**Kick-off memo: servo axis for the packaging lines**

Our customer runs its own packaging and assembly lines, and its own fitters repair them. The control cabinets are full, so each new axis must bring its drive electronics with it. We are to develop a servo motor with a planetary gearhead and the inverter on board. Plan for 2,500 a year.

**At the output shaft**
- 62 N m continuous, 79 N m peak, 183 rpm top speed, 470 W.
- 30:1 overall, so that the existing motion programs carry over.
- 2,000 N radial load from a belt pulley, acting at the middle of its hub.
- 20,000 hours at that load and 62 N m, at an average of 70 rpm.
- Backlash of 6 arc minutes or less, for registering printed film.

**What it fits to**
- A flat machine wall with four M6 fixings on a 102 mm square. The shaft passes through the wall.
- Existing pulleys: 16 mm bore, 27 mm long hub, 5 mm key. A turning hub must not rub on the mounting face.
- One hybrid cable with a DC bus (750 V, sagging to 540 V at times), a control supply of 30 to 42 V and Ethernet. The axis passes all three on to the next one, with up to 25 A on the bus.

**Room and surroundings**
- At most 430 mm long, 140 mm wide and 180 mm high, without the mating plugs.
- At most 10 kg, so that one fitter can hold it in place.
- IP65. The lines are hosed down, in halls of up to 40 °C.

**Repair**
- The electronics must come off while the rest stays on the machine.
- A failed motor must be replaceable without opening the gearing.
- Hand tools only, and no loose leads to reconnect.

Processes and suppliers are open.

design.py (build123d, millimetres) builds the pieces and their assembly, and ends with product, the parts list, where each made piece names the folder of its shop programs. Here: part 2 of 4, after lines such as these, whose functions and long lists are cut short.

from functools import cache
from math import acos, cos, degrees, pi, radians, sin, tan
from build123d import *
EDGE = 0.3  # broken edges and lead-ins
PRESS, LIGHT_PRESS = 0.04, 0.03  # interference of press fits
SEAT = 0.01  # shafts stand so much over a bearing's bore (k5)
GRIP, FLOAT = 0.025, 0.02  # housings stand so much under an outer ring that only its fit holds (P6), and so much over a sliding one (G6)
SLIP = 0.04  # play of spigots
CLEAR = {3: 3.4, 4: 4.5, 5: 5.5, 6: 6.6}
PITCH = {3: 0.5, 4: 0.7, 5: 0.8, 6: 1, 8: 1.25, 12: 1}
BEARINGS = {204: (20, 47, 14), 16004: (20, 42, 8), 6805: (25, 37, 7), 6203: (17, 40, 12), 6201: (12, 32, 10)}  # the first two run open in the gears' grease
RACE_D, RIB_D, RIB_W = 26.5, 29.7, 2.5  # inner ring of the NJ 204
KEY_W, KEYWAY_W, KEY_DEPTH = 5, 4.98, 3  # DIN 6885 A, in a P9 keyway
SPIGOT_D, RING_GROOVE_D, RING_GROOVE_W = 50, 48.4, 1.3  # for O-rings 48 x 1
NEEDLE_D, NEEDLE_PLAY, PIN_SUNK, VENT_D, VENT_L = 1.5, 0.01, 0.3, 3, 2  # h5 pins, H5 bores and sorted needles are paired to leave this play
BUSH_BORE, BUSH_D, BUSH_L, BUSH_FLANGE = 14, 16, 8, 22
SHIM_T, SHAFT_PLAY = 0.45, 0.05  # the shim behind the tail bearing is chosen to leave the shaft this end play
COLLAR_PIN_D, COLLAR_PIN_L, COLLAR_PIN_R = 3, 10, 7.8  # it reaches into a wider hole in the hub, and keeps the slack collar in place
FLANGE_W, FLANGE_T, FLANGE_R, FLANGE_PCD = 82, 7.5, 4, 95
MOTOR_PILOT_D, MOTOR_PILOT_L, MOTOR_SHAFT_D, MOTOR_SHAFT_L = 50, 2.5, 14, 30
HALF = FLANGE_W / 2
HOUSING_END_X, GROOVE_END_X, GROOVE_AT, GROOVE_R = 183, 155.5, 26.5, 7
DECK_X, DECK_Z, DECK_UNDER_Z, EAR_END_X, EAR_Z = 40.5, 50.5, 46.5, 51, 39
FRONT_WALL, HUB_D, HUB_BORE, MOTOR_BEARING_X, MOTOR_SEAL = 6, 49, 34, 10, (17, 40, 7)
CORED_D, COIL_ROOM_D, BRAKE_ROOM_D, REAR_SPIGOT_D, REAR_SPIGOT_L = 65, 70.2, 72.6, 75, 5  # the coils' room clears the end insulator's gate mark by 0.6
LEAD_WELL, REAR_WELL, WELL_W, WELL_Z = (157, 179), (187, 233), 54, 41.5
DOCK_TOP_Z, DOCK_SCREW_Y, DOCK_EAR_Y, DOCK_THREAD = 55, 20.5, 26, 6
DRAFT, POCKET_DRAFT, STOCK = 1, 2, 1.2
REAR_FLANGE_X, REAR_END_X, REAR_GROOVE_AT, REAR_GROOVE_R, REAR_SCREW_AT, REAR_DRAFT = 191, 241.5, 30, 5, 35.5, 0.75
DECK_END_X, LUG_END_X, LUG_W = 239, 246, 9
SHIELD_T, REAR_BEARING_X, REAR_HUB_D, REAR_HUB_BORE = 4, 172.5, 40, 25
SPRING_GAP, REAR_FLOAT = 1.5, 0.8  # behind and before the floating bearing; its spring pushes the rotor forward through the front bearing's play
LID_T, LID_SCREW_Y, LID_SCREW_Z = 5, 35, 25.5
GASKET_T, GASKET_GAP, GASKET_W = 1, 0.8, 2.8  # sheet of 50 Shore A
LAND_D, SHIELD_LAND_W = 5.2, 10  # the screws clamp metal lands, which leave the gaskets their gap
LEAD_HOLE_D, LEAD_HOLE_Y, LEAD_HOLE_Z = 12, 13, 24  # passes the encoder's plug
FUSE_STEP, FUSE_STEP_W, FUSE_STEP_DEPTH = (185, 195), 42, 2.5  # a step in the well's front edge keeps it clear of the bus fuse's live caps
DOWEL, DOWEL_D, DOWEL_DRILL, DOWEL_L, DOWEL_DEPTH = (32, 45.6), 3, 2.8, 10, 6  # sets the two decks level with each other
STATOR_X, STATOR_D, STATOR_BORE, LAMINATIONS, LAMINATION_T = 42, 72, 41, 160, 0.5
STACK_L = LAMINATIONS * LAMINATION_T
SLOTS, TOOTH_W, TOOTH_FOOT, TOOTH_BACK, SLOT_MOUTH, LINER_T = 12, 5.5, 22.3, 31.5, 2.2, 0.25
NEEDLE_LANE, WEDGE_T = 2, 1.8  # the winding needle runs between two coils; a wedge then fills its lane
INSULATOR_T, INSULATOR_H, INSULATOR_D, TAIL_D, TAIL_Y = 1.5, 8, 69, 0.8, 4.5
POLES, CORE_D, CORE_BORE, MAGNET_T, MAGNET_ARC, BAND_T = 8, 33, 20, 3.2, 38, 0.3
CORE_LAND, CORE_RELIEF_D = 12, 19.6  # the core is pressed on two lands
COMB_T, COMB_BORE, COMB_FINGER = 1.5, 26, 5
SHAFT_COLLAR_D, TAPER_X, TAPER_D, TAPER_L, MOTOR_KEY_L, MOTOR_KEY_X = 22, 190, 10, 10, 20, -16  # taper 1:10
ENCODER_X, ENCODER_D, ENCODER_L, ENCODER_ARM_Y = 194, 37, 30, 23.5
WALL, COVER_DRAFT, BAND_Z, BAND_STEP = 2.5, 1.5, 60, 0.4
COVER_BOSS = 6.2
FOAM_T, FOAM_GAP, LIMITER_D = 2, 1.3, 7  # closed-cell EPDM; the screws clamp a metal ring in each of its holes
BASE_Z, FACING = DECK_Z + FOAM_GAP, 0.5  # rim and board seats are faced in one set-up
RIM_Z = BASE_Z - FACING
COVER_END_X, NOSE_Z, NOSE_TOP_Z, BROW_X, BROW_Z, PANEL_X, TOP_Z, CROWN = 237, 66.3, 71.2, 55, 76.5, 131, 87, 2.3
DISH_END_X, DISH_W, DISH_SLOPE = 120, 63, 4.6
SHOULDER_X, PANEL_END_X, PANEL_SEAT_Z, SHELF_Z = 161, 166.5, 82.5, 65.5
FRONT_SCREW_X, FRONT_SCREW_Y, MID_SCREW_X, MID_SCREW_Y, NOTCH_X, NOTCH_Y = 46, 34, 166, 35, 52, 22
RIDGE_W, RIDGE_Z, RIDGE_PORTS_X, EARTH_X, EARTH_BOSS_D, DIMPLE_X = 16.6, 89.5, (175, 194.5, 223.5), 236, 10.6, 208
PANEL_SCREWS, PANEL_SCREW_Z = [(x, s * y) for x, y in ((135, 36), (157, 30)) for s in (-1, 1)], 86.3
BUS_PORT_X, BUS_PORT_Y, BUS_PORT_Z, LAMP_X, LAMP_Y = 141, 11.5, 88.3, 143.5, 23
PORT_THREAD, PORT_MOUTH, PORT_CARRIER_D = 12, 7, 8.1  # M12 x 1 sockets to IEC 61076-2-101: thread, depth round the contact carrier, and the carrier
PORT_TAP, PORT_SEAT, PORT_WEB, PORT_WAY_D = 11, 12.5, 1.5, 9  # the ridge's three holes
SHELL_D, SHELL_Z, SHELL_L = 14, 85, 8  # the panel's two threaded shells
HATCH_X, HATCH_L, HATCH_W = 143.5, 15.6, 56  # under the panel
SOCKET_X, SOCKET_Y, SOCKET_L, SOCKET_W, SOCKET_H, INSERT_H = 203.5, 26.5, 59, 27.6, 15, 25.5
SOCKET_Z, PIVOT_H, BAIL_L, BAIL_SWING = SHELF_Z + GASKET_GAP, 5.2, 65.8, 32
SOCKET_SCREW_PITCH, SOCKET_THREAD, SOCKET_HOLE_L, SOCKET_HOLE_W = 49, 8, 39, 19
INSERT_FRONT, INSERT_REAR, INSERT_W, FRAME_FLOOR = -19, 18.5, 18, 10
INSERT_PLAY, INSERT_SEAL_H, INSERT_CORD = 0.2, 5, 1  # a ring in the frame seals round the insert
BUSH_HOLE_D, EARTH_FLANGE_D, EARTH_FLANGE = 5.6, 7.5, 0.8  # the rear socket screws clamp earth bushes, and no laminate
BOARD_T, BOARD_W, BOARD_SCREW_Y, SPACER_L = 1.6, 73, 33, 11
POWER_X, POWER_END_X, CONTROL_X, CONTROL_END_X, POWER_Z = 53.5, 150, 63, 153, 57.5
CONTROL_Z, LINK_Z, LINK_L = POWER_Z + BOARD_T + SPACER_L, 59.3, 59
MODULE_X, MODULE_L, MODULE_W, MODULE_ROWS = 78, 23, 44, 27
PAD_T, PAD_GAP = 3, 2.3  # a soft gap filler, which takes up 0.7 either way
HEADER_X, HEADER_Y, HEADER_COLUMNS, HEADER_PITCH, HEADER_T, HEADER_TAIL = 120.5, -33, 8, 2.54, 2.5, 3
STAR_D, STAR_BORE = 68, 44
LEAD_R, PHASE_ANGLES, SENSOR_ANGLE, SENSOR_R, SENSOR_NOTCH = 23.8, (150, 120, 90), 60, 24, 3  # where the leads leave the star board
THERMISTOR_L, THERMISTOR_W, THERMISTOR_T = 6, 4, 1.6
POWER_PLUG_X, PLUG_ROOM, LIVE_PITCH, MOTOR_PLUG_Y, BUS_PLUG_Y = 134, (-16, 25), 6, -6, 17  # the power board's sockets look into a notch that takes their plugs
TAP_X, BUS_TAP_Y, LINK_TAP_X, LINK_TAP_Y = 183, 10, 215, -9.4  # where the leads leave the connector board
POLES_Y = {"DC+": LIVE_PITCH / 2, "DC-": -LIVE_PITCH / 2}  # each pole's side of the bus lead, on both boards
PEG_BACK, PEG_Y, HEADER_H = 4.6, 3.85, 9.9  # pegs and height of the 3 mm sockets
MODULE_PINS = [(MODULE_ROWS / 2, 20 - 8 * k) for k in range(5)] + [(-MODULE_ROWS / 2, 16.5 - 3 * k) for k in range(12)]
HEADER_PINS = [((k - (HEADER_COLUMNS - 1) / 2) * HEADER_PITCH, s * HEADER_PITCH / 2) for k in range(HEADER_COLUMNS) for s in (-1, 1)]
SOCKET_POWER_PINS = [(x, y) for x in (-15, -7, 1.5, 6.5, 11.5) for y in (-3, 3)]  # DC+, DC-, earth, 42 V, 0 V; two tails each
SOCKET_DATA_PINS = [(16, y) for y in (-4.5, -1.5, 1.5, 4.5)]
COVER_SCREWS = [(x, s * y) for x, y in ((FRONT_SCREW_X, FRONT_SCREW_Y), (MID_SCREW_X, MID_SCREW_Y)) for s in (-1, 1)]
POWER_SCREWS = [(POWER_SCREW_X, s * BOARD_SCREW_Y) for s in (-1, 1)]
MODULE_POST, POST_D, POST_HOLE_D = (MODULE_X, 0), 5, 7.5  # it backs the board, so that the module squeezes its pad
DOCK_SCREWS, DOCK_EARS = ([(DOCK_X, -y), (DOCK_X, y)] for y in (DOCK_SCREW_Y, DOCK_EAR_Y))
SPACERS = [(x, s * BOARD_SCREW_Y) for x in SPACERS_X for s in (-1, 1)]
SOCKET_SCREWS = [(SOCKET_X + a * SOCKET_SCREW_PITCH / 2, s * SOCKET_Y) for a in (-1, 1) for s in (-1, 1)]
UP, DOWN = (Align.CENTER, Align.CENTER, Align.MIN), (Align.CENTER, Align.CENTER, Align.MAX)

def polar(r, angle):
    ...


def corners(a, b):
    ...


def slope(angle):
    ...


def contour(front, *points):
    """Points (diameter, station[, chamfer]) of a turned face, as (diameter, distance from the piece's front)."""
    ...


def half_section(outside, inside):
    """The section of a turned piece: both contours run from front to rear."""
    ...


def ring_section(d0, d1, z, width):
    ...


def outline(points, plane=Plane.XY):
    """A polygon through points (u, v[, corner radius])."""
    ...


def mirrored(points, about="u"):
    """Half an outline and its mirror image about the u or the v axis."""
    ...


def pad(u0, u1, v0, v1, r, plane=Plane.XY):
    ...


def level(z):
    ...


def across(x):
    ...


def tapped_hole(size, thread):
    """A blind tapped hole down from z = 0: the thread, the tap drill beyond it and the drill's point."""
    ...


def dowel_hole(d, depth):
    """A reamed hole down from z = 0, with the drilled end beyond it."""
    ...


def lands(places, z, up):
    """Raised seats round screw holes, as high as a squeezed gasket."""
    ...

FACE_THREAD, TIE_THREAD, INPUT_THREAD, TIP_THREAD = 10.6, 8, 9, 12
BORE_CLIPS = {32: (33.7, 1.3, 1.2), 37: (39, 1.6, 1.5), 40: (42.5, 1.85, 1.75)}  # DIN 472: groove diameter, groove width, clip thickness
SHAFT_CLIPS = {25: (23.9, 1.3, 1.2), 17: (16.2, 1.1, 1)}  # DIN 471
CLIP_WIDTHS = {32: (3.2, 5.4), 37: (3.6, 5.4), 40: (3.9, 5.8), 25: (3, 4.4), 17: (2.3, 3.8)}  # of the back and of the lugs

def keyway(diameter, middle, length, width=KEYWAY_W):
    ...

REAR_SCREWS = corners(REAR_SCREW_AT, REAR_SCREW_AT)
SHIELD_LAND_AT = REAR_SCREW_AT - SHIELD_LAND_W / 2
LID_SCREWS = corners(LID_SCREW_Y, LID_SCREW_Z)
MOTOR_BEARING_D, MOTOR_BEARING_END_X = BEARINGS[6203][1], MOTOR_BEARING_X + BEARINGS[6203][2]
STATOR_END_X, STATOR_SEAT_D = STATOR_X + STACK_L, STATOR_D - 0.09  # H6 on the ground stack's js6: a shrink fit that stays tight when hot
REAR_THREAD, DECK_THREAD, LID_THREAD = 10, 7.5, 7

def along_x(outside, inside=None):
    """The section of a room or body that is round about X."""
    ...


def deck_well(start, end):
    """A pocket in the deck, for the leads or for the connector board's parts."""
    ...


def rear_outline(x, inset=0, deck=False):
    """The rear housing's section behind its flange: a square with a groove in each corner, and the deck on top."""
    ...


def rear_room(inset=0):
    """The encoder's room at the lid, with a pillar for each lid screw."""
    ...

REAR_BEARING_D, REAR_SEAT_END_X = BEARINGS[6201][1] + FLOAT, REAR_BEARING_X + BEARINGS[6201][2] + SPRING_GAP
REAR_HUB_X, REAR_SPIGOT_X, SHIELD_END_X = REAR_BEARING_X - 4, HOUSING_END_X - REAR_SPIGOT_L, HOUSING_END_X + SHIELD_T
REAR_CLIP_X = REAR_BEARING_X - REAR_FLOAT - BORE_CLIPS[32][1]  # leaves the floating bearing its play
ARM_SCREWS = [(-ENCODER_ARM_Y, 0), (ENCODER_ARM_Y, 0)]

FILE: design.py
@cache
def rear_skin():
    """The outside of the rear housing's casting, behind the parting at the flange's face."""
    start, end = HOUSING_END_X - STOCK, REAR_END_X + STOCK
    shrunk = lambda x: (x - HOUSING_END_X) * slope(REAR_DRAFT)
    with BuildPart() as skin:
        loft([outline(rear_outline(x, deck=True), across(x)) for x in (start, DECK_END_X)], ruled=True)
        loft([outline(rear_outline(x, 0.1), across(x)) for x in (DECK_END_X, end)], ruled=True)
        loft([outline(mirrored([(HALF - shrunk(x), shrunk(x) - HALF, FLANGE_R), (HALF - shrunk(x), DECK_Z + STOCK + 0.7 - shrunk(x))], "v"), across(x)) for x in (start, REAR_FLANGE_X)], ruled=True)
        extrude(pad(1 - HALF, LUG_W - HALF, DECK_UNDER_Z + 0.1, DECK_Z - 0.1, 1, across(DECK_END_X)), LUG_END_X - DECK_END_X, taper=POCKET_DRAFT)
    return skin.part


@cache
def rear_core():
    """The encoder's room, with two bosses for the torque arm."""
    with BuildPart() as core:
        extrude(outline(rear_room(), across(REAR_END_X + STOCK)), SHIELD_END_X - REAR_END_X - STOCK, taper=DRAFT)
        with BuildSketch(across(SHIELD_END_X)):
            with Locations(*ARM_SCREWS):
                Circle(4)
        extrude(amount=ENCODER_X - SHIELD_END_X, taper=3, mode=Mode.SUBTRACT)
        revolve(along_x([(REAR_HUB_BORE - 2.4, REAR_SEAT_END_X - STOCK), (REAR_HUB_BORE - 2, SHIELD_END_X)]), Axis.X)
    return core.part


@cache
def rear_front_core():
    """The cored bearing seat."""
    with BuildPart() as core:
        revolve(along_x([(REAR_BEARING_D - 2, REAR_HUB_X - STOCK), (REAR_BEARING_D - 3.2, REAR_SEAT_END_X - STOCK)]), Axis.X)
    return core.part


@cache
def rear_well():
    """The well for the connector board's parts, with its step under the bus fuse."""
    with BuildPart() as well:
        add(deck_well(*REAR_WELL))
        extrude(pad(*FUSE_STEP, -FUSE_STEP_W / 2, FUSE_STEP_W / 2, 2, level(DECK_Z + 3)), -FUSE_STEP_DEPTH - 3, taper=3)
    return well.part


@cache
def rear_casting():
    face = HOUSING_END_X - STOCK
    with BuildPart() as casting:
        add(rear_skin())
        revolve(along_x([(REAR_HUB_D, REAR_HUB_X - STOCK), (REAR_HUB_D + 1, face - 1), (REAR_HUB_D + 3, face)]), Axis.X)
        revolve(along_x([(REAR_SPIGOT_D + 2, REAR_SPIGOT_X - STOCK), (REAR_SPIGOT_D + 2.5, face)], [(REAR_SPIGOT_D - 7, REAR_SPIGOT_X - STOCK), (REAR_SPIGOT_D - 7.8, face)]), Axis.X)
        for room in (rear_core(), rear_front_core(), rear_well()):
            add(room, mode=Mode.SUBTRACT)
    return casting.part


REAR_SPIGOT = contour(0, (REAR_SPIGOT_D - 9, REAR_SPIGOT_X), (REAR_SPIGOT_D - SLIP, REAR_SPIGOT_X, 0.5), (REAR_SPIGOT_D - SLIP, HOUSING_END_X), (136, HOUSING_END_X))
REAR_SEAT = contour(
    0, (REAR_BEARING_D + 2, REAR_HUB_X), (REAR_BEARING_D, REAR_HUB_X, 0.5), (REAR_BEARING_D, REAR_SEAT_END_X), (REAR_HUB_BORE, REAR_SEAT_END_X), (REAR_HUB_BORE, SHIELD_END_X + 1))


def make_rear_housing():
    groove, width, _ = BORE_CLIPS[32]
    with BuildPart() as housing:
        add(rear_casting())
        revolve(along_x(REAR_SPIGOT + [(136, REAR_HUB_X - 2), (REAR_SPIGOT_D - 9, REAR_HUB_X - 2)], [(REAR_SPIGOT_D - 9, REAR_HUB_X)]), Axis.X, mode=Mode.SUBTRACT)
        for bore in (REAR_SEAT, [(groove, REAR_CLIP_X), (groove, REAR_CLIP_X + width)]):
            revolve(along_x(bore), Axis.X, mode=Mode.SUBTRACT)
        split(bisect_by=across(REAR_HUB_X), keep=Keep.TOP)
        extrude(pad(-HALF - 2, HALF + 2, -HALF - 2, HALF + 2, 1, across(REAR_END_X)), 2 * STOCK, mode=Mode.SUBTRACT)
        split(bisect_by=level(DECK_Z), keep=Keep.BOTTOM)
        with BuildSketch(across(REAR_SPIGOT_X)):
            with Locations(*REAR_SCREWS):
                Circle(CLEAR[5] / 2)
            with Locations((LEAD_HOLE_Y, LEAD_HOLE_Z)):
                Circle(LEAD_HOLE_D / 2)
        extrude(amount=REAR_FLANGE_X - REAR_SPIGOT_X, mode=Mode.SUBTRACT)
        with Locations(Plane((HOUSING_END_X, *DOWEL), z_dir=(-1, 0, 0))):
            add(dowel_hole(DOWEL_D + FLOAT, DOWEL_L - DOWEL_DEPTH + 1), mode=Mode.SUBTRACT)
        with Locations(across(ENCODER_X)), Locations(*ARM_SCREWS):
            Hole(3 / 2, ENCODER_X - REAR_SPIGOT_X)
        with Locations(across(REAR_END_X)), Locations(*LID_SCREWS):
            add(tapped_hole(3, LID_THREAD), mode=Mode.SUBTRACT)
    return housing.part


def lid_outline(inset=0):
    return rear_outline(REAR_END_X, inset)


@cache
def lid_hollow():
    with BuildPart() as hollow:
        extrude(outline(rear_room(0.5)), LID_T - WALL, taper=10)
        fillet(hollow.edges().group_by(Axis.Z)[-1], 0.8)
    return hollow.part


@cache
def lid_skin():
    with BuildPart() as skin:
        loft([outline(lid_outline(z * slope(3)), level(z)) for z in (0, LID_T)], ruled=True)
        add(lands(LID_SCREWS, 0, -1))
    return skin.part


@cache
def lid_holes():
    head = 6.9  # takes an ISO 10642 M3 head just under flush
    with BuildPart() as holes:
        with Locations(*[(*p, -GASKET_GAP) for p in LID_SCREWS]):
            Cone(CLEAR[3] / 2, CLEAR[3] / 2 + 0.2, LID_T + GASKET_GAP, align=UP)
        with Locations(*[(*p, LID_T) for p in LID_SCREWS]):
            Cone(1, head / 2, head / 2 - 1, align=DOWN)
    return holes.part


def make_rear_lid():
    with BuildPart() as lid:
        add(lid_skin())
        add([lid_hollow(), lid_holes()], mode=Mode.SUBTRACT)
    return lid.part


LID_GASKET = lid_outline(), [rear_room(0.8)], LID_SCREWS, LAND_D + 0.2


def make_lid_gasket():
    return flat_piece(*LID_GASKET)


def shield_outline(inset=0):
    """Round the spigot, inside the four lands, and up to the deck's gasket."""
    side, inner, over, r = HALF - 0.6 - inset, SHIELD_LAND_AT - 0.2 - inset, SHIELD_LAND_AT + SHIELD_LAND_W + 0.2 + inset, 0.5
    return mirrored([(inner, -side, 1), (inner, -inner, r), (side, -inner, 1), (side, inner, 1), (inner, inner, r), (inner, over, r), (side, over, 1), (side, DECK_Z - inset, r)], "v")


SHIELD_GASKET = shield_outline(), [shield_outline(GASKET_W)]


def make_shield_gasket():
    return flat_piece(*SHIELD_GASKET)


# ---------------------------------------------------------------- stator and rotor; Z along the shaft
SLOT_ANGLE = 180 / SLOTS


def turned_by(points, angle):
    return [(p[0] * cos(radians(angle)) - p[1] * sin(radians(angle)), p[0] * sin(radians(angle)) + p[1] * cos(radians(angle)), *p[2:]) for p in points]


def slot_outline(inset=0):
    """A winding slot about +X, with its mouth reaching into the bore."""
    tooth = turned_by([(TOOTH_FOOT + inset, TOOTH_W / 2 + inset, 0.5), (TOOTH_BACK - inset, TOOTH_W / 2 + inset, 0.5 - inset)], -SLOT_ANGLE)
    lip = STATOR_BORE / 2 + 1.2 + inset
    return mirrored([(STATOR_BORE / 2 - 1, -SLOT_MOUTH / 2), (lip, -SLOT_MOUTH / 2), *tooth, ((TOOTH_BACK - inset) / cos(radians(SLOT_ANGLE)), 0)])


SLOT_OUTLINES = [turned_by(slot_outline(), SLOT_ANGLE * (2 * k + 1)) for k in range(SLOTS)]


def make_lamination():
    with BuildPart() as lamination:
        with BuildSketch():
            Circle(STATOR_D / 2)
            Circle(STATOR_BORE / 2, mode=Mode.SUBTRACT)
            add([outline(slot) for slot in SLOT_OUTLINES], mode=Mode.SUBTRACT)
        extrude(amount=LAMINATION_T)
    return lamination.part


def make_end_insulator():
    """Covers the teeth's ends; its rim keeps the coils in and carries the star board."""
    rim = TOOTH_BACK / cos(radians(SLOT_ANGLE)) + 0.3
    with BuildPart() as insulator:
        revolve(half_section([(INSULATOR_D, 0), (INSULATOR_D - 0.3, INSULATOR_H)], [(STATOR_BORE + 0.4, 0), (STATOR_BORE + 0.5, INSULATOR_T), (2 * rim, INSULATOR_T), (2 * rim + 0.3, INSULATOR_H)]), Axis.Z)
        extrude([outline(slot) for slot in SLOT_OUTLINES], INSULATOR_T, mode=Mode.SUBTRACT)
    return insulator.part


LINER_L = STACK_L + 2 * INSULATOR_T


def make_slot_liner():
    """Lines the whole slot, and wraps under both tooth tips up to the mouth."""
    with BuildPart() as liner:
        with BuildSketch():
            add(outline(slot_outline()))
            add(outline(slot_outline(LINER_T)), mode=Mode.SUBTRACT)
        extrude(amount=LINER_L)
    return liner.part


def make_slot_wedge():
    """Its head shuts the mouth under the liner's lips, and its web parts the slot's two phases."""
    _, lip, corner, *_ = (Vector(p[:2]) for p in slot_outline(LINER_T))
    edge = (lip + corner) / 2
    with BuildPart() as wedge:
        extrude(outline(mirrored([(lip.X, lip.Y), (edge.X, edge.Y), (COIL_FOOT, edge.Y), (COIL_FOOT, -WEDGE_T / 2), (TOOTH_BACK + 0.5, -WEDGE_T / 2)])), LINER_L)
    return wedge.part


COIL_FOOT, COIL_BACK = TOOTH_FOOT + 0.6, TOOTH_BACK - 0.6
TAIL_X = (COIL_FOOT + COIL_BACK) / 2 + 1
TAILS = [p for k in range(SLOTS) for p in turned_by([(TAIL_X, -TAIL_Y), (TAIL_X, TAIL_Y)], k * 360 / SLOTS)]


COIL_CORE = TOOTH_W / 2 + LINER_T + 0.05  # half the width of tooth and liner


def coil_build(x):
    """How thick the turns lie, x from the shaft."""
    return x * slope(SLOT_ANGLE) - NEEDLE_LANE / 2 / cos(radians(SLOT_ANGLE)) - COIL_CORE


def make_coil():
    """One tooth's winding, about +X, with both wire ends standing toward the star board."""
    with BuildPart() as coil:
        builds = [(x, coil_build(x)) for x in (COIL_FOOT, COIL_BACK)]
        loft([pad(-COIL_CORE - build, COIL_CORE + build, -build, LINER_L + build, build, across(x)) for x, build in builds], ruled=True)
        with Locations((TAIL_X, 0, LINER_L / 2)):
            Box(20, 2 * COIL_CORE, LINER_L, mode=Mode.SUBTRACT)
        with BuildSketch(level(LINER_L)):
            with Locations(*TAILS[:2]):
                Circle(TAIL_D / 2)
        extrude(amount=INSULATOR_H - INSULATOR_T + BOARD_T + 1)
    return coil.part


def make_thermistor():
    """It lies in its sleeve on a coil's end turns, about +X; z = 0 is the end insulator's face."""
    ends = COIL_FOOT, COIL_FOOT + THERMISTOR_L
    with BuildPart() as thermistor:
        side = [(x, coil_build(x)) for x in ends] + [(x, coil_build(x) + THERMISTOR_T, 0.5) for x in ends[::-1]]
        extrude(outline(side, Plane.XZ), THERMISTOR_W / 2, both=True)
    return thermistor.part


FRONT_SEAT_D, REAR_SEAT_D, SHAFT_END_X = BEARINGS[6203][0] + SEAT, BEARINGS[6201][0] + SEAT, TAPER_X + TAPER_L
CORE_SEAT_D, ENCODER_THREAD = CORE_BORE + LIGHT_PRESS, 10
MOTOR_SHAFT_OUTSIDE = contour(
    -MOTOR_SHAFT_L, (0, -MOTOR_SHAFT_L), (MOTOR_SHAFT_D, -MOTOR_SHAFT_L, 0.6), (MOTOR_SHAFT_D, -1), (FRONT_SEAT_D, -1, 0.6), (FRONT_SEAT_D, MOTOR_BEARING_END_X),
    (SHAFT_COLLAR_D, MOTOR_BEARING_END_X, EDGE), (SHAFT_COLLAR_D, STATOR_X), (CORE_SEAT_D, STATOR_X), (CORE_SEAT_D, STATOR_X + CORE_LAND), (CORE_RELIEF_D, STATOR_X + CORE_LAND + 1),
    (CORE_RELIEF_D, STATOR_END_X - CORE_LAND - 1), (CORE_SEAT_D, STATOR_END_X - CORE_LAND), (CORE_SEAT_D, STATOR_END_X), (17, STATOR_END_X + 4),
    (17, REAR_BEARING_X, EDGE), (REAR_SEAT_D, REAR_BEARING_X), (REAR_SEAT_D, REAR_SEAT_END_X), (TAPER_D, REAR_SEAT_END_X + 2), (TAPER_D, TAPER_X),
    (TAPER_D - TAPER_L / 10, SHAFT_END_X, EDGE), (0, SHAFT_END_X))


def make_motor_shaft():
    groove, width, _ = SHAFT_CLIPS[17]
    with BuildPart() as shaft:
        revolve(half_section(MOTOR_SHAFT_OUTSIDE, []), Axis.Z)
        revolve(ring_section(groove, SHAFT_COLLAR_D, MOTOR_BEARING_X - width + MOTOR_SHAFT_L, width), Axis.Z, mode=Mode.SUBTRACT)
        extrude(keyway(MOTOR_SHAFT_D, MOTOR_KEY_X + MOTOR_SHAFT_L, MOTOR_KEY_L), KEY_W, mode=Mode.SUBTRACT)
        with Locations((0, 0, SHAFT_END_X + MOTOR_SHAFT_L)):
            add(tapped_hole(4, ENCODER_THREAD), mode=Mode.SUBTRACT)
        with Locations(Plane((0, 0, 0), z_dir=(0, 0, -1))):
            add(tapped_hole(5, TIP_THREAD), mode=Mode.SUBTRACT)
    return shaft.part


ROTOR_CORE_OUTSIDE = contour(0, (CORE_BORE + 2, 0), (CORE_D, 0, EDGE), (CORE_D, STACK_L, EDGE), (CORE_BORE + 2, STACK_L))
ROTOR_CORE_INSIDE = contour(0, (CORE_BORE + 2, 0), (CORE_BORE, 0, 0.5), (CORE_BORE, STACK_L, 0.5), (CORE_BORE + 2, STACK_L))


def make_rotor_core():
    with BuildPart() as core:
        revolve(half_section(ROTOR_CORE_OUTSIDE, ROTOR_CORE_INSIDE), Axis.Z)
    return core.part


def make_magnet():
    with BuildPart() as magnet:
        revolve(ring_section(CORE_D + 0.06, CORE_D + 2 * MAGNET_T, 0, STACK_L), Axis.Z, MAGNET_ARC)
    return magnet.part


def make_magnet_comb():
    """Lies against the core's end; its fingers centre it on the core and space the magnets."""
    foot, top = CORE_D / 2 + 0.05, CORE_D / 2 + MAGNET_T - 0.2
    finger = mirrored([(r, 0.05 - r * slope((360 / POLES - MAGNET_ARC) / 2)) for r in (foot, top)])
    with BuildPart() as comb:
        revolve(ring_section(COMB_BORE, CORE_D + 2 * MAGNET_T, -COMB_T, COMB_T), Axis.Z)
        extrude([outline(turned_by(finger, k * 360 / POLES)) for k in range(POLES)], COMB_FINGER, taper=DRAFT)
    return comb.part


# ---------------------------------------------------------------- electronics housing
def crowned(x, z):
    """A section across the housing with a crowned top, whose edges are z high."""
    with BuildSketch(across(x)) as section:
        with BuildLine():
            ThreePointArc((-HALF - 1, z - 0.2), (0, z + CROWN), (HALF + 1, z - 0.2))
            Polyline((HALF + 1, z - 0.2), (HALF + 1, DECK_UNDER_Z), (-HALF - 1, DECK_UNDER_Z), (-HALF - 1, z - 0.2))
        make_face()
    return section.sketch


def hood_plan(t, front=DECK_X, back=0):
    """The high part of the housing from above, t inside its skin; behind, it flares into the ridge."""
    side, r = HALF - t, 1.5
    return mirrored([(front + t, -side, 3 if front == DECK_X else 1), (SHOULDER_X + 0.5 - t, -side, 2), (SHOULDER_X + 1.5 - t, t / 2 - 19, 12), (PANEL_END_X + 1 - t - back, t / 2 - 10.5, r)])


def ridge_plan(t, z, end=True):
    lean = (RIDGE_Z - z) * slope(COVER_DRAFT) - t
    with BuildSketch(level(z)) as plan:
        half, tail = RIDGE_W / 2 + lean, EARTH_BOSS_D / 2 + lean
        waist = RIDGE_PORTS_X[-1] + 5
        add(outline(mirrored([(SHOULDER_X - 12, -half), (waist, -half, 10), (EARTH_X + tail, -tail + 1, tail - 1.2)] if end else [(SHOULDER_X - 12, -half), (waist, -half, 8), (EARTH_X + 0.3, 3.6 - half, 2)])))
    return plan.sketch


@cache
def hood(t):
    """The high front part with its sloping, dished top: the skin, or with t = WALL the room under it."""
    with BuildPart() as body:
        extrude(outline(hood_plan(t + BAND_STEP), level(RIM_Z)), RIDGE_Z + 1 - RIM_Z, taper=COVER_DRAFT)
        roof = ((DECK_X, NOSE_Z), (NOTCH_X, NOSE_TOP_Z), (BROW_X, BROW_Z), (PANEL_X, TOP_Z), (PANEL_END_X + 5, TOP_Z))
        loft([crowned(x + t / 3, z - t) for x, z in roof], ruled=True, mode=Mode.INTERSECT)
        with BuildPart(mode=Mode.SUBTRACT) as dish:
            floor = Plane((BROW_X, 0, BROW_Z + 0.3 - t), x_dir=(1, 0, 0), z_dir=(-slope(DISH_SLOPE), 0, 1))
            loft([pad(-30, DISH_END_X - BROW_X + t / 2 + up, -DISH_W / 2 - t / 2 - up, DISH_W / 2 + t / 2 + up, 5 + up, floor.offset(up)) for up in (0, 12)], ruled=True)
            fillet(dish.faces().filter_by(floor).sort_by(Axis.Z)[0].edges(), 4)
        for s in (-1, 1):
            notch = pad(DECK_X - 10, NOTCH_X + 0.5 + t, s * (NOTCH_Y - 0.5 - t), s * (HALF + 10), 2 + t, level(RIDGE_Z))
            extrude(notch, SHELF_Z - t - RIDGE_Z, taper=COVER_DRAFT, mode=Mode.SUBTRACT)
    return body.part


def panel_room(t):
    return pad(PANEL_X - 0.2 - t, PANEL_END_X + 0.5 + t, -HALF - 5, HALF + 5, 1, level(RIDGE_Z + 1))


@cache
def cover_skin():
    with BuildPart() as skin:
        add(hood(0))
        extrude(pad(DECK_X, COVER_END_X, -HALF, HALF, 3, level(RIM_Z)), BAND_Z - RIM_Z, taper=COVER_DRAFT)
        extrude(pad(SHOULDER_X - 10, COVER_END_X - BAND_STEP, BAND_STEP - HALF, HALF - BAND_STEP, 3, level(RIM_Z)), SHELF_Z - RIM_Z, taper=COVER_DRAFT)
        extrude(ridge_plan(0, RIM_Z), RIDGE_Z - RIM_Z, taper=COVER_DRAFT)
        extrude(panel_room(0), PANEL_SEAT_Z - RIDGE_Z - 1, taper=COVER_DRAFT, mode=Mode.SUBTRACT)
        add(lands(SOCKET_SCREWS, SHELF_Z, 1))
        with Locations((DIMPLE_X, 0, RIDGE_Z)):
            Cone(1.5, 2, 0.5, align=DOWN, mode=Mode.SUBTRACT)
        with Locations((EARTH_X, 0, RIDGE_Z)):
            Cone(1.4, 1.9, EARTH_THREAD + 1, align=DOWN, mode=Mode.SUBTRACT)
    return skin.part


IO_PORTS, PORT_FLOOR_Z = [(x, 0) for x in RIDGE_PORTS_X], RIDGE_Z - PORT_SEAT - PORT_WEB
POWER_TOP_Z, CONTROL_TOP_Z, LINK_TOP_Z = (z + BOARD_T for z in (POWER_Z, CONTROL_Z, LINK_Z))


def wall_boss(x, y, r, z, longer=0):
    """A boss that is tied to the nearer side wall, as a sketch at its broad end."""
    s = 1 if y > 0 else -1
    return outline([(x - r - longer, y - s * r, r - 0.1), (x + r, y - s * r, r - 0.1), (x + r, s * (HALF + 5)), (x - r - longer, s * (HALF + 5))], level(z))


@cache
def cover_room():
    """All that the die's core forms inside the electronics housing."""
    inset, top = WALL + BAND_STEP, RIDGE_Z + 1
    with BuildPart() as room:
        add(hood(WALL))
        extrude(panel_room(WALL), PANEL_SEAT_Z - 3 - top, taper=COVER_DRAFT, mode=Mode.SUBTRACT)
        extrude(pad(SHOULDER_X - 10, COVER_END_X - inset, inset - HALF, HALF - inset, 2, level(RIM_Z)), SHELF_Z - WALL - RIM_Z, taper=COVER_DRAFT)
        extrude(ridge_plan(WALL, RIM_Z, False), PORT_FLOOR_Z - RIM_Z, taper=COVER_DRAFT)
        for before, after in zip(RIDGE_PORTS_X, RIDGE_PORTS_X[1:]):
            extrude(pad(before + 8, after - 8, -5.5, 5.5, 1, level(PORT_FLOOR_Z)), RIDGE_Z - 3 - PORT_FLOOR_Z, taper=COVER_DRAFT)
        for s in (-1, 1):
            extrude(pad(DECK_X - 5, FRONT_SCREW_X + COVER_BOSS, s * (FRONT_SCREW_Y - COVER_BOSS), s * (HALF + 5), 5, level(SHELF_Z)), RIM_Z - SHELF_Z, taper=COVER_DRAFT, mode=Mode.SUBTRACT)
            extrude(wall_boss(MID_SCREW_X, s * MID_SCREW_Y, COVER_BOSS, SHELF_Z), RIM_Z - SHELF_Z, taper=COVER_DRAFT, mode=Mode.SUBTRACT)
        for places, z in ((POWER_SCREWS, POWER_TOP_Z + FACING), (SPACERS, CONTROL_TOP_Z + FACING), (PANEL_SCREWS, PANEL_SEAT_Z - 9.6)):
            for x, y in places:
                extrude(wall_boss(x, y, 3.4 + (top - z) * slope(COVER_DRAFT), top, 8 * (places is POWER_SCREWS)), z - top, taper=COVER_DRAFT, mode=Mode.SUBTRACT)
        with Locations(*[(*p, z) for places, z in ((POWER_SCREWS, POWER_TOP_Z), (SPACERS, CONTROL_TOP_Z)) for p in places]):
            Cone(2.9, 3.1, 2 * FACING, mode=Mode.SUBTRACT)
        with Locations(*[(*p, LINK_TOP_Z - FACING) for p in SOCKET_SCREWS]):
            Cone(3.5, 3.8, SHELF_Z - LINK_TOP_Z, align=UP, mode=Mode.SUBTRACT)
        with Locations((*MODULE_POST, POWER_TOP_Z - FACING)):
            Cone(POST_D / 2, POST_D / 2 + 0.7, TOP_Z - POWER_Z, align=UP, mode=Mode.SUBTRACT)
        for x, y in DOCK_EARS:
            extrude(wall_boss(x, y, 3.1, SHELF_Z), DOCK_TOP_Z - SHELF_Z, taper=COVER_DRAFT, mode=Mode.SUBTRACT)
    return room.part


@cache
def cover_openings():
    """The hatch under the panel, a window under each socket and the cored holes of screws and ports, drafted toward the outside."""
    with BuildPart() as openings:
        extrude(pad(HATCH_X - HATCH_L / 2, HATCH_X + HATCH_L / 2, -HATCH_W / 2, HATCH_W / 2, 2, level(PANEL_SEAT_Z)), -3, taper=4)
        for y in (-SOCKET_Y, SOCKET_Y):
            extrude(pad(SOCKET_X - SOCKET_HOLE_L / 2, SOCKET_X + SOCKET_HOLE_L / 2, y - SOCKET_HOLE_W / 2, y + SOCKET_HOLE_W / 2, 2, level(SHELF_Z)), -WALL, taper=4)
        with Locations(*[(*p, RIM_Z) for p in COVER_SCREWS]):
            Cone(1.5, 1.95, SHELF_Z - RIM_Z, align=UP)
        with Locations(*[(*p, RIDGE_Z) for p in IO_PORTS]):
            Cone(4.8, 5.15, PORT_SEAT - FACING, align=DOWN)
            Cone(3.8, 4.2, PORT_SEAT + PORT_WEB, align=DOWN)
    return openings.part

@cache
def cover_casting():
    with BuildPart() as casting:
        add(cover_skin())
        add(cover_room(), mode=Mode.SUBTRACT)
        add(cover_openings(), mode=Mode.SUBTRACT)
    return casting.part


BOSS_THREAD, PANEL_THREAD, EARTH_THREAD, FACING_D = 5.5, 7, 8, 8
INNER_BOSSES = (SPACERS, CONTROL_TOP_Z), (POWER_SCREWS, POWER_TOP_Z), (DOCK_EARS, DOCK_TOP_Z)
BOARD_SEATS = (SPACERS, CONTROL_TOP_Z), ([*POWER_SCREWS, MODULE_POST], POWER_TOP_Z), (SOCKET_SCREWS, LINK_TOP_Z)


def make_electronics_housing():
    with BuildPart() as housing:
        add(cover_casting())
        split(bisect_by=level(BASE_Z), keep=Keep.TOP)
        with Locations(*[(*p, z) for places, z in BOARD_SEATS for p in places]):
            Cylinder(FACING_D / 2, 2 * FACING, align=DOWN, mode=Mode.SUBTRACT)
        for places, size in ((COVER_SCREWS, 4), (SOCKET_SCREWS, 3)):
            with BuildSketch(level(DECK_Z)):
                with Locations(*places):
                    Circle(CLEAR[size] / 2)
            extrude(amount=SOCKET_Z - DECK_Z, mode=Mode.SUBTRACT)
        with Locations(*[(*p, RIDGE_Z) for p in IO_PORTS]):
            for d, depth in ((PORT_THREAD, PORT_TAP), (PORT_THREAD - PITCH[PORT_THREAD], PORT_SEAT), (PORT_WAY_D, PORT_SEAT + PORT_WEB)):
                Cylinder(d / 2, depth, align=DOWN, mode=Mode.SUBTRACT)
        with Locations((EARTH_X, 0, RIDGE_Z)):
            add(tapped_hole(5, EARTH_THREAD), mode=Mode.SUBTRACT)
        with Locations(*[(*p, PANEL_SEAT_Z) for p in PANEL_SCREWS]):
            add(tapped_hole(3, PANEL_THREAD), mode=Mode.SUBTRACT)
        for places, z in INNER_BOSSES:
            with Locations(*[Plane((*p, z), z_dir=(0, 0, -1)) for p in places]):
                add(tapped_hole(3, BOSS_THREAD), mode=Mode.SUBTRACT)
    return housing.part


BUS_PORTS = [(BUS_PORT_X, -BUS_PORT_Y), (BUS_PORT_X, BUS_PORT_Y)]
LAMPS, LAMP_Z, LAMP_D = [(LAMP_X, -LAMP_Y), (LAMP_X, LAMP_Y)], 88, 3


@cache
def panel_skin():
    t = BAND_STEP + (PANEL_SEAT_Z - BASE_Z) * slope(COVER_DRAFT)
    with BuildPart() as skin:
        extrude(outline(hood_plan(t, PANEL_X + 0.3 - t), level(PANEL_SEAT_Z)), RIDGE_Z + 1 - PANEL_SEAT_Z, taper=POCKET_DRAFT)
        extrude(crowned(PANEL_X, TOP_Z), 50, dir=(1, 0, 0), mode=Mode.INTERSECT)
        for x, y in PANEL_SCREWS:
            s, front = (1 if y > 0 else -1), x < HATCH_X
            seat = pad(x - 15, x + 3.6, y - s * 3.6, y + s * 15, 3.4, level(RIDGE_Z + 1)) if front else pad(x - 3.6, x + 15, y - 3.6, y + 3.6, 3.4, level(RIDGE_Z + 1))
            extrude(seat, PANEL_SCREW_Z - RIDGE_Z - 1, taper=3, mode=Mode.SUBTRACT)
        for places, r, z in ((BUS_PORTS, 8.7, BUS_PORT_Z), (LAMPS, 3.4, LAMP_Z)):
            with Locations(*[(*p, z) for p in places]):
                Cone(r - 0.1, r + 0.1, 2, align=UP, mode=Mode.SUBTRACT)
    return skin.part


def hatch_outline(more=0):
    return [(HATCH_X + a, b, 2 + more) for a, b in corners(HATCH_L / 2 + more, HATCH_W / 2 + more)]


@cache
def panel_hollow():
    """The gasket's recess."""
    with BuildPart() as hollow:
        extrude(outline(hatch_outline(GASKET_W + 0.3), level(PANEL_SEAT_Z)), GASKET_GAP, taper=5)
    return hollow.part


def make_service_panel():
    with BuildPart() as panel:
        add(panel_skin())
        add(panel_hollow(), mode=Mode.SUBTRACT)
        for places, d in ((PANEL_SCREWS, CLEAR[3]), (BUS_PORTS, PORT_WAY_D), (LAMPS, LAMP_D)):
            with Locations(*[(*p, PANEL_SEAT_Z) for p in places]):
                Hole(d / 2, 10)
        with Locations(*[(*p, SHELL_Z) for p in BUS_PORTS]):
            Cylinder(SHELL_D / 2, SHELL_L, align=UP, mode=Mode.SUBTRACT)
    return panel.part


def flat_piece(outside, windows=(), holes=(), d=0, thickness=GASKET_T):
    with BuildPart() as piece:
        with BuildSketch():
            add(outline(outside))
            for window in windows:
                add(outline(window), mode=Mode.SUBTRACT)
            if holes:
                with Locations(*holes):
                    Circle(d / 2, mode=Mode.SUBTRACT)
        extrude(amount=thickness)
    return piece.part


def rounded_box(x0, x1, half, r):
    return mirrored([(x0, -half, r), (x1, -half, r)])


def housing_gasket_outlines():
    side, inner, nose, boss = HALF - 0.2, HALF - 4, DECK_END_X, COVER_BOSS - 0.2
    outside = mirrored([(DECK_X, -side, 3), (COVER_END_X - 0.2, -side, 3), (COVER_END_X - 0.2, -9, 2), (nose, -6, 2)])
    inside = mirrored([(DECK_X + 3.8, boss - FRONT_SCREW_Y, 1.5), (FRONT_SCREW_X + boss, boss - FRONT_SCREW_Y, 4), (FRONT_SCREW_X + boss, -inner, 1.5), (MID_SCREW_X - boss, -inner, 1.5),
                       (MID_SCREW_X - boss, boss - MID_SCREW_Y, 4), (MID_SCREW_X + boss, boss - MID_SCREW_Y, 4), (MID_SCREW_X + boss, -inner, 1.5), (COVER_END_X - 4, -inner, 1.5), (COVER_END_X - 4, -5, 1.5), (nose - 3.1, -2.5, 1.5)])
    return outside, [inside]


HOUSING_GASKET, PANEL_GASKET = (*housing_gasket_outlines(), COVER_SCREWS, LIMITER_D + 0.2), (hatch_outline(GASKET_W), [hatch_outline()])
SOCKET_HOLES = [(-SOCKET_SCREW_PITCH / 2, 0), (SOCKET_SCREW_PITCH / 2, 0)]
SOCKET_GASKET = rounded_box(-SOCKET_L / 2, SOCKET_L / 2, SOCKET_W / 2, 3), [rounded_box(2.2 - SOCKET_L / 2, SOCKET_L / 2 - 2.2, SOCKET_W / 2 - 2.2, 2)]
THERMAL_PAD = rounded_box(-MODULE_L / 2 - 4, MODULE_L / 2 + 4, MODULE_W / 2 + 3, 2)
FOIL_T, FOIL = 0.5, rounded_box(MODULE_X + MODULE_L / 2 + 4.5, POWER_END_X + 4, BOARD_W / 2, 3)
CONTROL_FOIL = [(x, y, 2) for x, y in ((83, -26), (141, -26), (141, 29), (83, 29))]


def insert_outline(more=0, y=0):
    return [(x, y + side, r) for x, side, r in rounded_box(INSERT_FRONT - more, INSERT_REAR + more, INSERT_W / 2 + more, 2 + more)]


LINK_FOIL = rounded_box(-30, 30, HALF - 3.6, 2), [insert_outline(INSERT_PLAY, y) for y in (-SOCKET_Y, SOCKET_Y)], [(x - SOCKET_X, y) for x, y in SOCKET_SCREWS], 7.8


def make_housing_gasket():
    return flat_piece(*HOUSING_GASKET, thickness=FOAM_T)


def make_panel_gasket():
    return flat_piece(*PANEL_GASKET)


def make_socket_gasket():
    return flat_piece(*SOCKET_GASKET)


def make_thermal_pad():
    return flat_piece(THERMAL_PAD, thickness=PAD_T)


def make_insulating_foil():
    return flat_piece(FOIL, thickness=FOIL_T)


def make_control_foil():
    """Lies under the control board, over all that is live on the power board."""
    return flat_piece(CONTROL_FOIL, thickness=FOIL_T)


def make_connector_foil():
    """Lines the housing over the whole connector board."""
    return flat_piece(*LINK_FOIL, thickness=FOIL_T)


# ---------------------------------------------------------------- bare boards
def board(outside, *drillings):
    with BuildPart() as bare:
        with BuildSketch():
            add(outside)
            for places, d in drillings:
                with Locations(*places):
                    Circle(d / 2, mode=Mode.SUBTRACT)
        extrude(amount=BOARD_T)
    return bare.part


def shifted(points, x, y):
    return [(p[0] + x, p[1] + y) for p in points]


POWER_OUTLINE = [(POWER_X, -BOARD_W / 2, 2), (POWER_END_X, -BOARD_W / 2, 2), (POWER_END_X, PLUG_ROOM[0], 2), (POWER_PLUG_X, PLUG_ROOM[0], 1),
                 (POWER_PLUG_X, PLUG_ROOM[1], 1), (POWER_END_X, PLUG_ROOM[1], 2), (POWER_END_X, BOARD_W / 2, 2), (POWER_X, BOARD_W / 2, 2)]
CONTROL_OUTLINE = rounded_box(CONTROL_X, CONTROL_END_X, BOARD_W / 2, 2)
LINK_OUTLINE = rounded_box(SOCKET_X - LINK_L / 2, SOCKET_X + LINK_L / 2, BOARD_W / 2, 2)
TAP_HOLES, TAP_HOLE_D = {pole: (TAP_X, -BUS_TAP_Y - y) for pole, y in POLES_Y.items()}, 1.3  # the board hangs upside down, so its y runs against the product's
PHASE_PINS = turned_by([(LEAD_R, k * LIVE_PITCH) for k in (1, 0, -1)], PHASE_ANGLES[1])


def make_power_board():
    pegs = [(POWER_PLUG_X - PEG_BACK, y) for y in (BUS_PLUG_Y, MOTOR_PLUG_Y - PEG_Y, MOTOR_PLUG_Y + PEG_Y)]
    return board(outline(POWER_OUTLINE), (POWER_SCREWS + SPACERS, 3.2), (shifted(MODULE_PINS, MODULE_X, 0), 1.1), (shifted(HEADER_PINS, HEADER_X, HEADER_Y), 1), (pegs, 3))


def make_control_board():
    return board(outline(CONTROL_OUTLINE), (SPACERS, 3.2), (shifted(HEADER_PINS, HEADER_X, HEADER_Y), 1), ([MODULE_POST], POST_HOLE_D))


def make_connector_board():
    pins = lambda points: [p for y in (-SOCKET_Y, SOCKET_Y) for p in shifted(points, SOCKET_X, y)]
    return board(outline(LINK_OUTLINE), (SOCKET_SCREWS[:2], 3.2), (SOCKET_SCREWS[2:], BUSH_HOLE_D), (pins(SOCKET_POWER_PINS), 1.8), (pins(SOCKET_DATA_PINS), 1), (TAP_HOLES.values(), TAP_HOLE_D))


def make_star_board():
    """The notch in its bore passes the thermistor's sleeved lead."""
    with BuildSketch() as ring:
        Circle(STAR_D / 2)
        Circle(STAR_BORE / 2, mode=Mode.SUBTRACT)
        SlotCenterPoint((0, 0), polar(SENSOR_R, SENSOR_ANGLE), SENSOR_NOTCH, mode=Mode.SUBTRACT)
    return board(ring.sketch, (TAILS, TAIL_D + 0.2))


# ---------------------------------------------------------------- bought parts
def turned(outside, inside=()):
    with BuildPart() as part:
        revolve(half_section(contour(0, *outside), contour(0, *inside)), Axis.Z)
    return part.part


def ring(bore, d, width):
    return turned([(d, 0), (d, width)], [(bore, 0), (bore, width)])


def screw(size, length, head, socket, socket_z):
    """A screw from its head's contour; the shank points to -z."""
    top = head[-1][1]
    with BuildPart() as part:
        revolve(half_section(contour(0, (0, -length), (size, -length, min(0.12 * size, 0.6)), *head), []), Axis.Z)
        with BuildSketch(level(socket_z)):
            RegularPolygon(socket / 2, 6, major_radius=False)
        extrude(amount=top - socket_z, mode=Mode.SUBTRACT)
    return part.part


def make_cap_screw(size, length):
    d, key = {3: (5.5, 2.5), 4: (7, 3), 5: (8.5, 4), 6: (10, 5)}[size]
    return screw(size, length, [(size, 0), (d, 0), (d, size, size / 10), (0, size)], key, 0.45 * size)


def make_pan_screw(size, length):
    d, high = {3: (5.6, 2.4), 4: (8, 3.1), 5: (9.5, 3.7)}[size]
    with BuildPart() as part:
        revolve(half_section(contour(0, (0, -length), (size, -length, 0.12 * size), (size, 0), (d, 0), (d, high), (0, high)), []), Axis.Z)
        fillet(part.edges().group_by(Axis.Z)[-1], 0.55 * high)
        with Locations((0, 0, high)):
            for angle in (0, 90):
                Box(0.55 * d, 0.12 * d, 0.6 * high, rotation=(0, 0, angle), align=DOWN, mode=Mode.SUBTRACT)
    return part.part


def make_lid_screw():
    return screw(3, 10, [(3, -1.86), (6.72, 0), (0, 0)], 2, -1.3)


def make_access_plug():
    return screw(8, 8, [(8, 0), (0, 0)], 4, -3.1)


def make_inner_ring(number):
    bore, d, width = BEARINGS[number]
    split_d = bore + 0.32 * (d - bore)
    return turned([(split_d, 0), (split_d, width)], [(bore + 1, 0), (bore, 0, EDGE), (bore, width, EDGE), (bore + 1, width)])


def make_outer_ring(number):
    bore, d, width = BEARINGS[number]
    split_d = bore + 0.32 * (d - bore) + 0.2
    return turned([(d - 1, 0), (d, 0, EDGE), (d, width, EDGE), (d - 1, width)], [(split_d, 0), (split_d, width)])


def make_roller_inner():
    """Inner ring of the NJ 204; its rib, at the rear, takes a pull on the shaft."""
    bore, _, width = BEARINGS[204]
    return turned([(RACE_D - 1, 0), (RACE_D, 1), (RACE_D, width - RIB_W), (RIB_D, width - RIB_W), (RIB_D, width)], [(bore + 1, 0), (bore, 0, EDGE), (bore, width, EDGE), (bore + 1, width)])


def make_roller_outer():
    """Outer ring of the NJ 204 with its rollers, which slide onto the inner ring."""
    _, d, width = BEARINGS[204]
    rollers, ends = RACE_D + SLIP, width - RIB_W - SHAFT_PLAY
    return turned([(d - 1, 0), (d, 0, 0.5), (d, width, 0.5), (d - 1, width)], [(rollers, 0), (rollers, ends), (RIB_D + 1, ends), (RIB_D + 1, width)])


def make_needle_cage(pin, length):
    return ring(pin + NEEDLE_PLAY, pin + NEEDLE_PLAY + 2 * NEEDLE_D, length)


def make_lip_seal(shaft, d, width):
    """DIN 3760 A; the open side looks to +z."""
    return turned([(shaft + 1.5, 0), (d, 0, EDGE), (d, width), (d - 3, width), (d - 3, 1.5), (shaft + 4, 1.5), (shaft + 4, width - 1)], [(shaft + 1.5, 2), (shaft - 0.3, width - 2), (shaft + 1, width - 1)])


def circlip(size, groove, thickness, way):
    """From its groove the ring reaches outward (way 1) or inward (-1), with a lug at each end."""
    (back, lug), gap, lug_angle = CLIP_WIDTHS[size], 16, 20
    with BuildPart() as clip:
        revolve(Rot(0, 0, gap / 2) * ring_section(groove, groove + 2 * way * back, 0, thickness), Axis.Z, 360 - gap)
        for start in (gap / 2, -gap / 2 - lug_angle):
            revolve(Rot(0, 0, start) * ring_section(groove, groove + 2 * way * lug, 0, thickness), Axis.Z, lug_angle)
    return clip.part


def make_bore_clip(bore):
    return circlip(bore, BORE_CLIPS[bore][0], BORE_CLIPS[bore][2], -1)


def make_shaft_clip(shaft):
    return circlip(shaft, SHAFT_CLIPS[shaft][0], SHAFT_CLIPS[shaft][2], 1)


def make_o_ring(bore, cord):
    with BuildPart() as o_ring:
        Torus((bore + cord) / 2, cord / 2)
    return o_ring.part


def make_pin(d, length):
    return turned([(0, 0), (d, 0, 0.5), (d, length, 0.5), (0, length)])


def make_spring_pin():
    return turned([(2, 0), (COLLAR_PIN_D + 0.04, 0, EDGE), (COLLAR_PIN_D + 0.04, COLLAR_PIN_L, EDGE), (2, COLLAR_PIN_L)], [(2, 0), (2, COLLAR_PIN_L)])


def make_key(diameter, length):
    with BuildPart() as key:
        extrude(keyway(diameter, 0, length, KEY_W), KEY_W)
    return key.part


def make_flanged_bush():
    return turned([(BUSH_D - 0.6, 0), (BUSH_D + 0.02, EDGE), (BUSH_D + 0.02, BUSH_L - 1), (BUSH_FLANGE, BUSH_L - 1), (BUSH_FLANGE, BUSH_L)], [(BUSH_BORE, 0), (BUSH_BORE, BUSH_L, EDGE), (BUSH_BORE + 1, BUSH_L)])


def make_wave_spring():
    high, sheet = SPRING_GAP + 0.2, 0.4
    wave = [(x, (high - sheet) / 2 * (1 + cos(pi * x / 7))) for x in [k * 1.75 for k in range(-10, 11)]]
    with BuildPart() as spring:
        with BuildSketch(Plane.XZ):
            with BuildLine():
                Spline(wave)
                Spline([(x, z + sheet) for x, z in wave])
                for x, z in (wave[0], wave[-1]):
                    Line((x, z), (x, z + sheet))
            make_face()
        extrude(amount=20, both=True)
        revolve(ring_section(REAR_HUB_BORE + 1, 31.4, -1, 5), Axis.Z, mode=Mode.INTERSECT)
    return spring.part


ENCODER_SEAT_X = SHAFT_END_X + 17
ENCODER_PLUG = ENCODER_X + 22, ENCODER_D / 2 + 2.5


def make_encoder_body():
    with BuildPart() as body:
        revolve(half_section(contour(0, (20, 0), (20, 3), (ENCODER_D, 3, 1), (ENCODER_D, ENCODER_L, 1), (14, ENCODER_L)), [(13.1, 0), (13.1, ENCODER_L)]), Axis.Z)
        with BuildSketch():
            SlotCenterToCenter(2 * ENCODER_ARM_Y, 8)
            Circle(13)
            Circle(10, mode=Mode.SUBTRACT)
            with Locations(*ARM_SCREWS):
                Circle(CLEAR[3] / 2, mode=Mode.SUBTRACT)
        extrude(amount=0.5)
        with Locations((0, ENCODER_PLUG[1] - 1, ENCODER_PLUG[0] - ENCODER_X)):
            Box(12, 7, 6, align=UP)
        with Locations((0, ENCODER_PLUG[1], ENCODER_PLUG[0] - ENCODER_X)):
            Box(10, ENCODER_LEAD_D + 0.1, 3, align=UP, mode=Mode.SUBTRACT)
    return body.part


def make_encoder_shaft():
    seat, end = ENCODER_SEAT_X - TAPER_X, ENCODER_X + ENCODER_L - TAPER_X - 1
    return turned([(13, 0), (13, end)], [(TAPER_D, 0), (TAPER_D - 1.1, TAPER_L + 1), (CLEAR[4], TAPER_L + 1), (CLEAR[4], seat), (8, seat), (8, end)])


def make_power_module():
    """Its cooling face is z = 0."""
    high = POWER_Z - DECK_Z - PAD_GAP
    with BuildPart() as module:
        Box(MODULE_L, MODULE_W, high, align=UP)
        with Locations(*[(x * (1 - 1.5 / abs(x)), y, high - 3) for x, y in MODULE_PINS]):
            Box(3.8, 0.8, 0.5, align=UP)
        with Locations(*[(x, y, high - 2.8) for x, y in MODULE_PINS]):
            Cylinder(0.38, BOARD_T + 3.8, align=UP)
    return module.part


def make_stacking_socket():
    with BuildPart() as socket:
        Box(HEADER_COLUMNS * HEADER_PITCH, 2 * HEADER_PITCH, SPACER_L - HEADER_T, align=UP)
        with Locations(*HEADER_PINS):
            Cylinder(0.4, BOARD_T + 1, align=DOWN)
        with Locations(*[(*p, 1.5) for p in HEADER_PINS]):
            Cylinder(0.45, SPACER_L, align=UP, mode=Mode.SUBTRACT)
    return socket.part


def make_stacking_header():
    """It hangs under z = 0."""
    with BuildPart() as header:
        Box(HEADER_COLUMNS * HEADER_PITCH, 2 * HEADER_PITCH, HEADER_T, align=DOWN)
        with Locations(*[(*p, HEADER_TAIL) for p in HEADER_PINS]):
            Cylinder(0.4, HEADER_TAIL + HEADER_T + 6, align=DOWN)
    return header.part


def make_spacer():
    """Hexagon spacer M3, tapped at z = 0 and threaded at the top."""
    with BuildPart() as spacer:
        with BuildSketch():
            RegularPolygon(5.5 / 2, 6, major_radius=False)
        extrude(amount=SPACER_L)
        Cylinder(3 / 2, SPACER_L + 6, align=UP)
        Cylinder(3 / 2, 7, align=UP, mode=Mode.SUBTRACT)
    return spacer.part


STOP_R = 7


def make_hybrid_socket():
    """The metal frame, with its coding peg; z = 0 lies on its gasket."""
    with BuildPart() as socket:
        extrude(pad(-SOCKET_L / 2, SOCKET_L / 2, -SOCKET_W / 2, SOCKET_W / 2, 3), SOCKET_H)
        extrude(pad(1.2 - SOCKET_L / 2, SOCKET_L / 2 - 1.2, 1.2 - SOCKET_W / 2, SOCKET_W / 2 - 1.2, 2, level(FRAME_FLOOR)), SOCKET_H, mode=Mode.SUBTRACT)
        extrude(outline(insert_outline(INSERT_PLAY)), SOCKET_H, mode=Mode.SUBTRACT)
        extrude(outline(insert_outline(GASKET_GAP), level(INSERT_SEAL_H)), RING_GROOVE_W / 2, both=True, mode=Mode.SUBTRACT)
        with Locations((-25, -5, FRAME_FLOOR)):
            Cylinder(1.6, 3.5, align=UP)
        for s in (-1, 1):
            play = (BAIL_L - SOCKET_L) / 2
            with Locations(Plane((s * SOCKET_L / 2, 0, PIVOT_H), z_dir=(s, 0, 0))):
                add(turned([(0, 0), (6, 0), (6, play - 1.3), (3.9, play - 1.3), (3.9, play + 0.1), (6, play + 0.1), (6, play + 0.8), (0, play + 0.8)]))
            with Locations(Plane((s * SOCKET_L / 2, 0, PIVOT_H + STOP_R), z_dir=(s, 0, 0))):
                Cylinder(0.98, play, align=UP)
            extrude(outline([(-3, SOCKET_H), (3, SOCKET_H), (2, SOCKET_H + 3.5, 1.5), (-2, SOCKET_H + 3.5, 1.5)], across(s * SOCKET_L / 2)), -s * 1.2)
        with Locations(*SOCKET_HOLES):
            Cylinder(3 / 2, SOCKET_THREAD, align=UP, mode=Mode.SUBTRACT)
    return socket.part


def make_socket_insert():
    """It is soldered to the board, z = 0, and then rises through housing and frame. Each power contact lies deep in a sleeve that no finger enters."""
    floor, top = (SOCKET_Z + high - LINK_TOP_Z for high in (FRAME_FLOOR, INSERT_H))
    with BuildPart() as insert:
        for shape, height in ((outline(insert_outline()), floor), (pad(INSERT_FRONT, 11.5, -INSERT_W / 2, INSERT_W / 2, 2), top)):
            extrude(shape, height)
            chamfer(insert.edges().group_by(Axis.Z)[-1], EDGE)
        extrude(pad(10, INSERT_REAR, -6.5, 6.5, 1), top - 2)
        for x0, x1, y0, y1 in ((-18, -0.5, -8, 8), (0.5, 10.5, -8, -0.5), (0.5, 10.5, 0.5, 8), (12, 17.5, -5.5, -0.5), (12, 17.5, 0.5, 5.5)):
            extrude(pad(x0, x1, y0, y1, 1, level(floor + 3)), top, mode=Mode.SUBTRACT)
        with Locations((-13, 0, top)):
            Box(5, 20, 3, mode=Mode.SUBTRACT)
        with Locations(*[(x, y, floor) for x in (-14.5, -9.2, -4) for y in (-4, 4)]):
            Cylinder(2.2, 9, align=UP)
            Cylinder(1.1, 9, align=UP, mode=Mode.SUBTRACT)
        for pins, d in ((SOCKET_POWER_PINS, 1.6), (SOCKET_DATA_PINS, 0.8)):
            with Locations(*pins):
                Cylinder(d / 2, BOARD_T + 1, align=DOWN)
    return insert.part


def make_insert_seal():
    with BuildPart() as seal:
        path = outline(insert_outline(GASKET_GAP / 2)).outer_wire()
        with BuildSketch(Plane(path @ 0, z_dir=path % 0)):
            Circle(INSERT_CORD / 2)
        sweep(path=path)
    return seal.part


def make_earth_bush():
    """Its shank reaches through the board to the housing's faced boss; z = 0 is the board's underside."""
    return turned([(EARTH_FLANGE_D, -EARTH_FLANGE), (EARTH_FLANGE_D, 0), (BUSH_HOLE_D - 0.1, 0), (BUSH_HOLE_D - 0.1, BOARD_T)], [(3.2, -EARTH_FLANGE), (3.2, BOARD_T)])
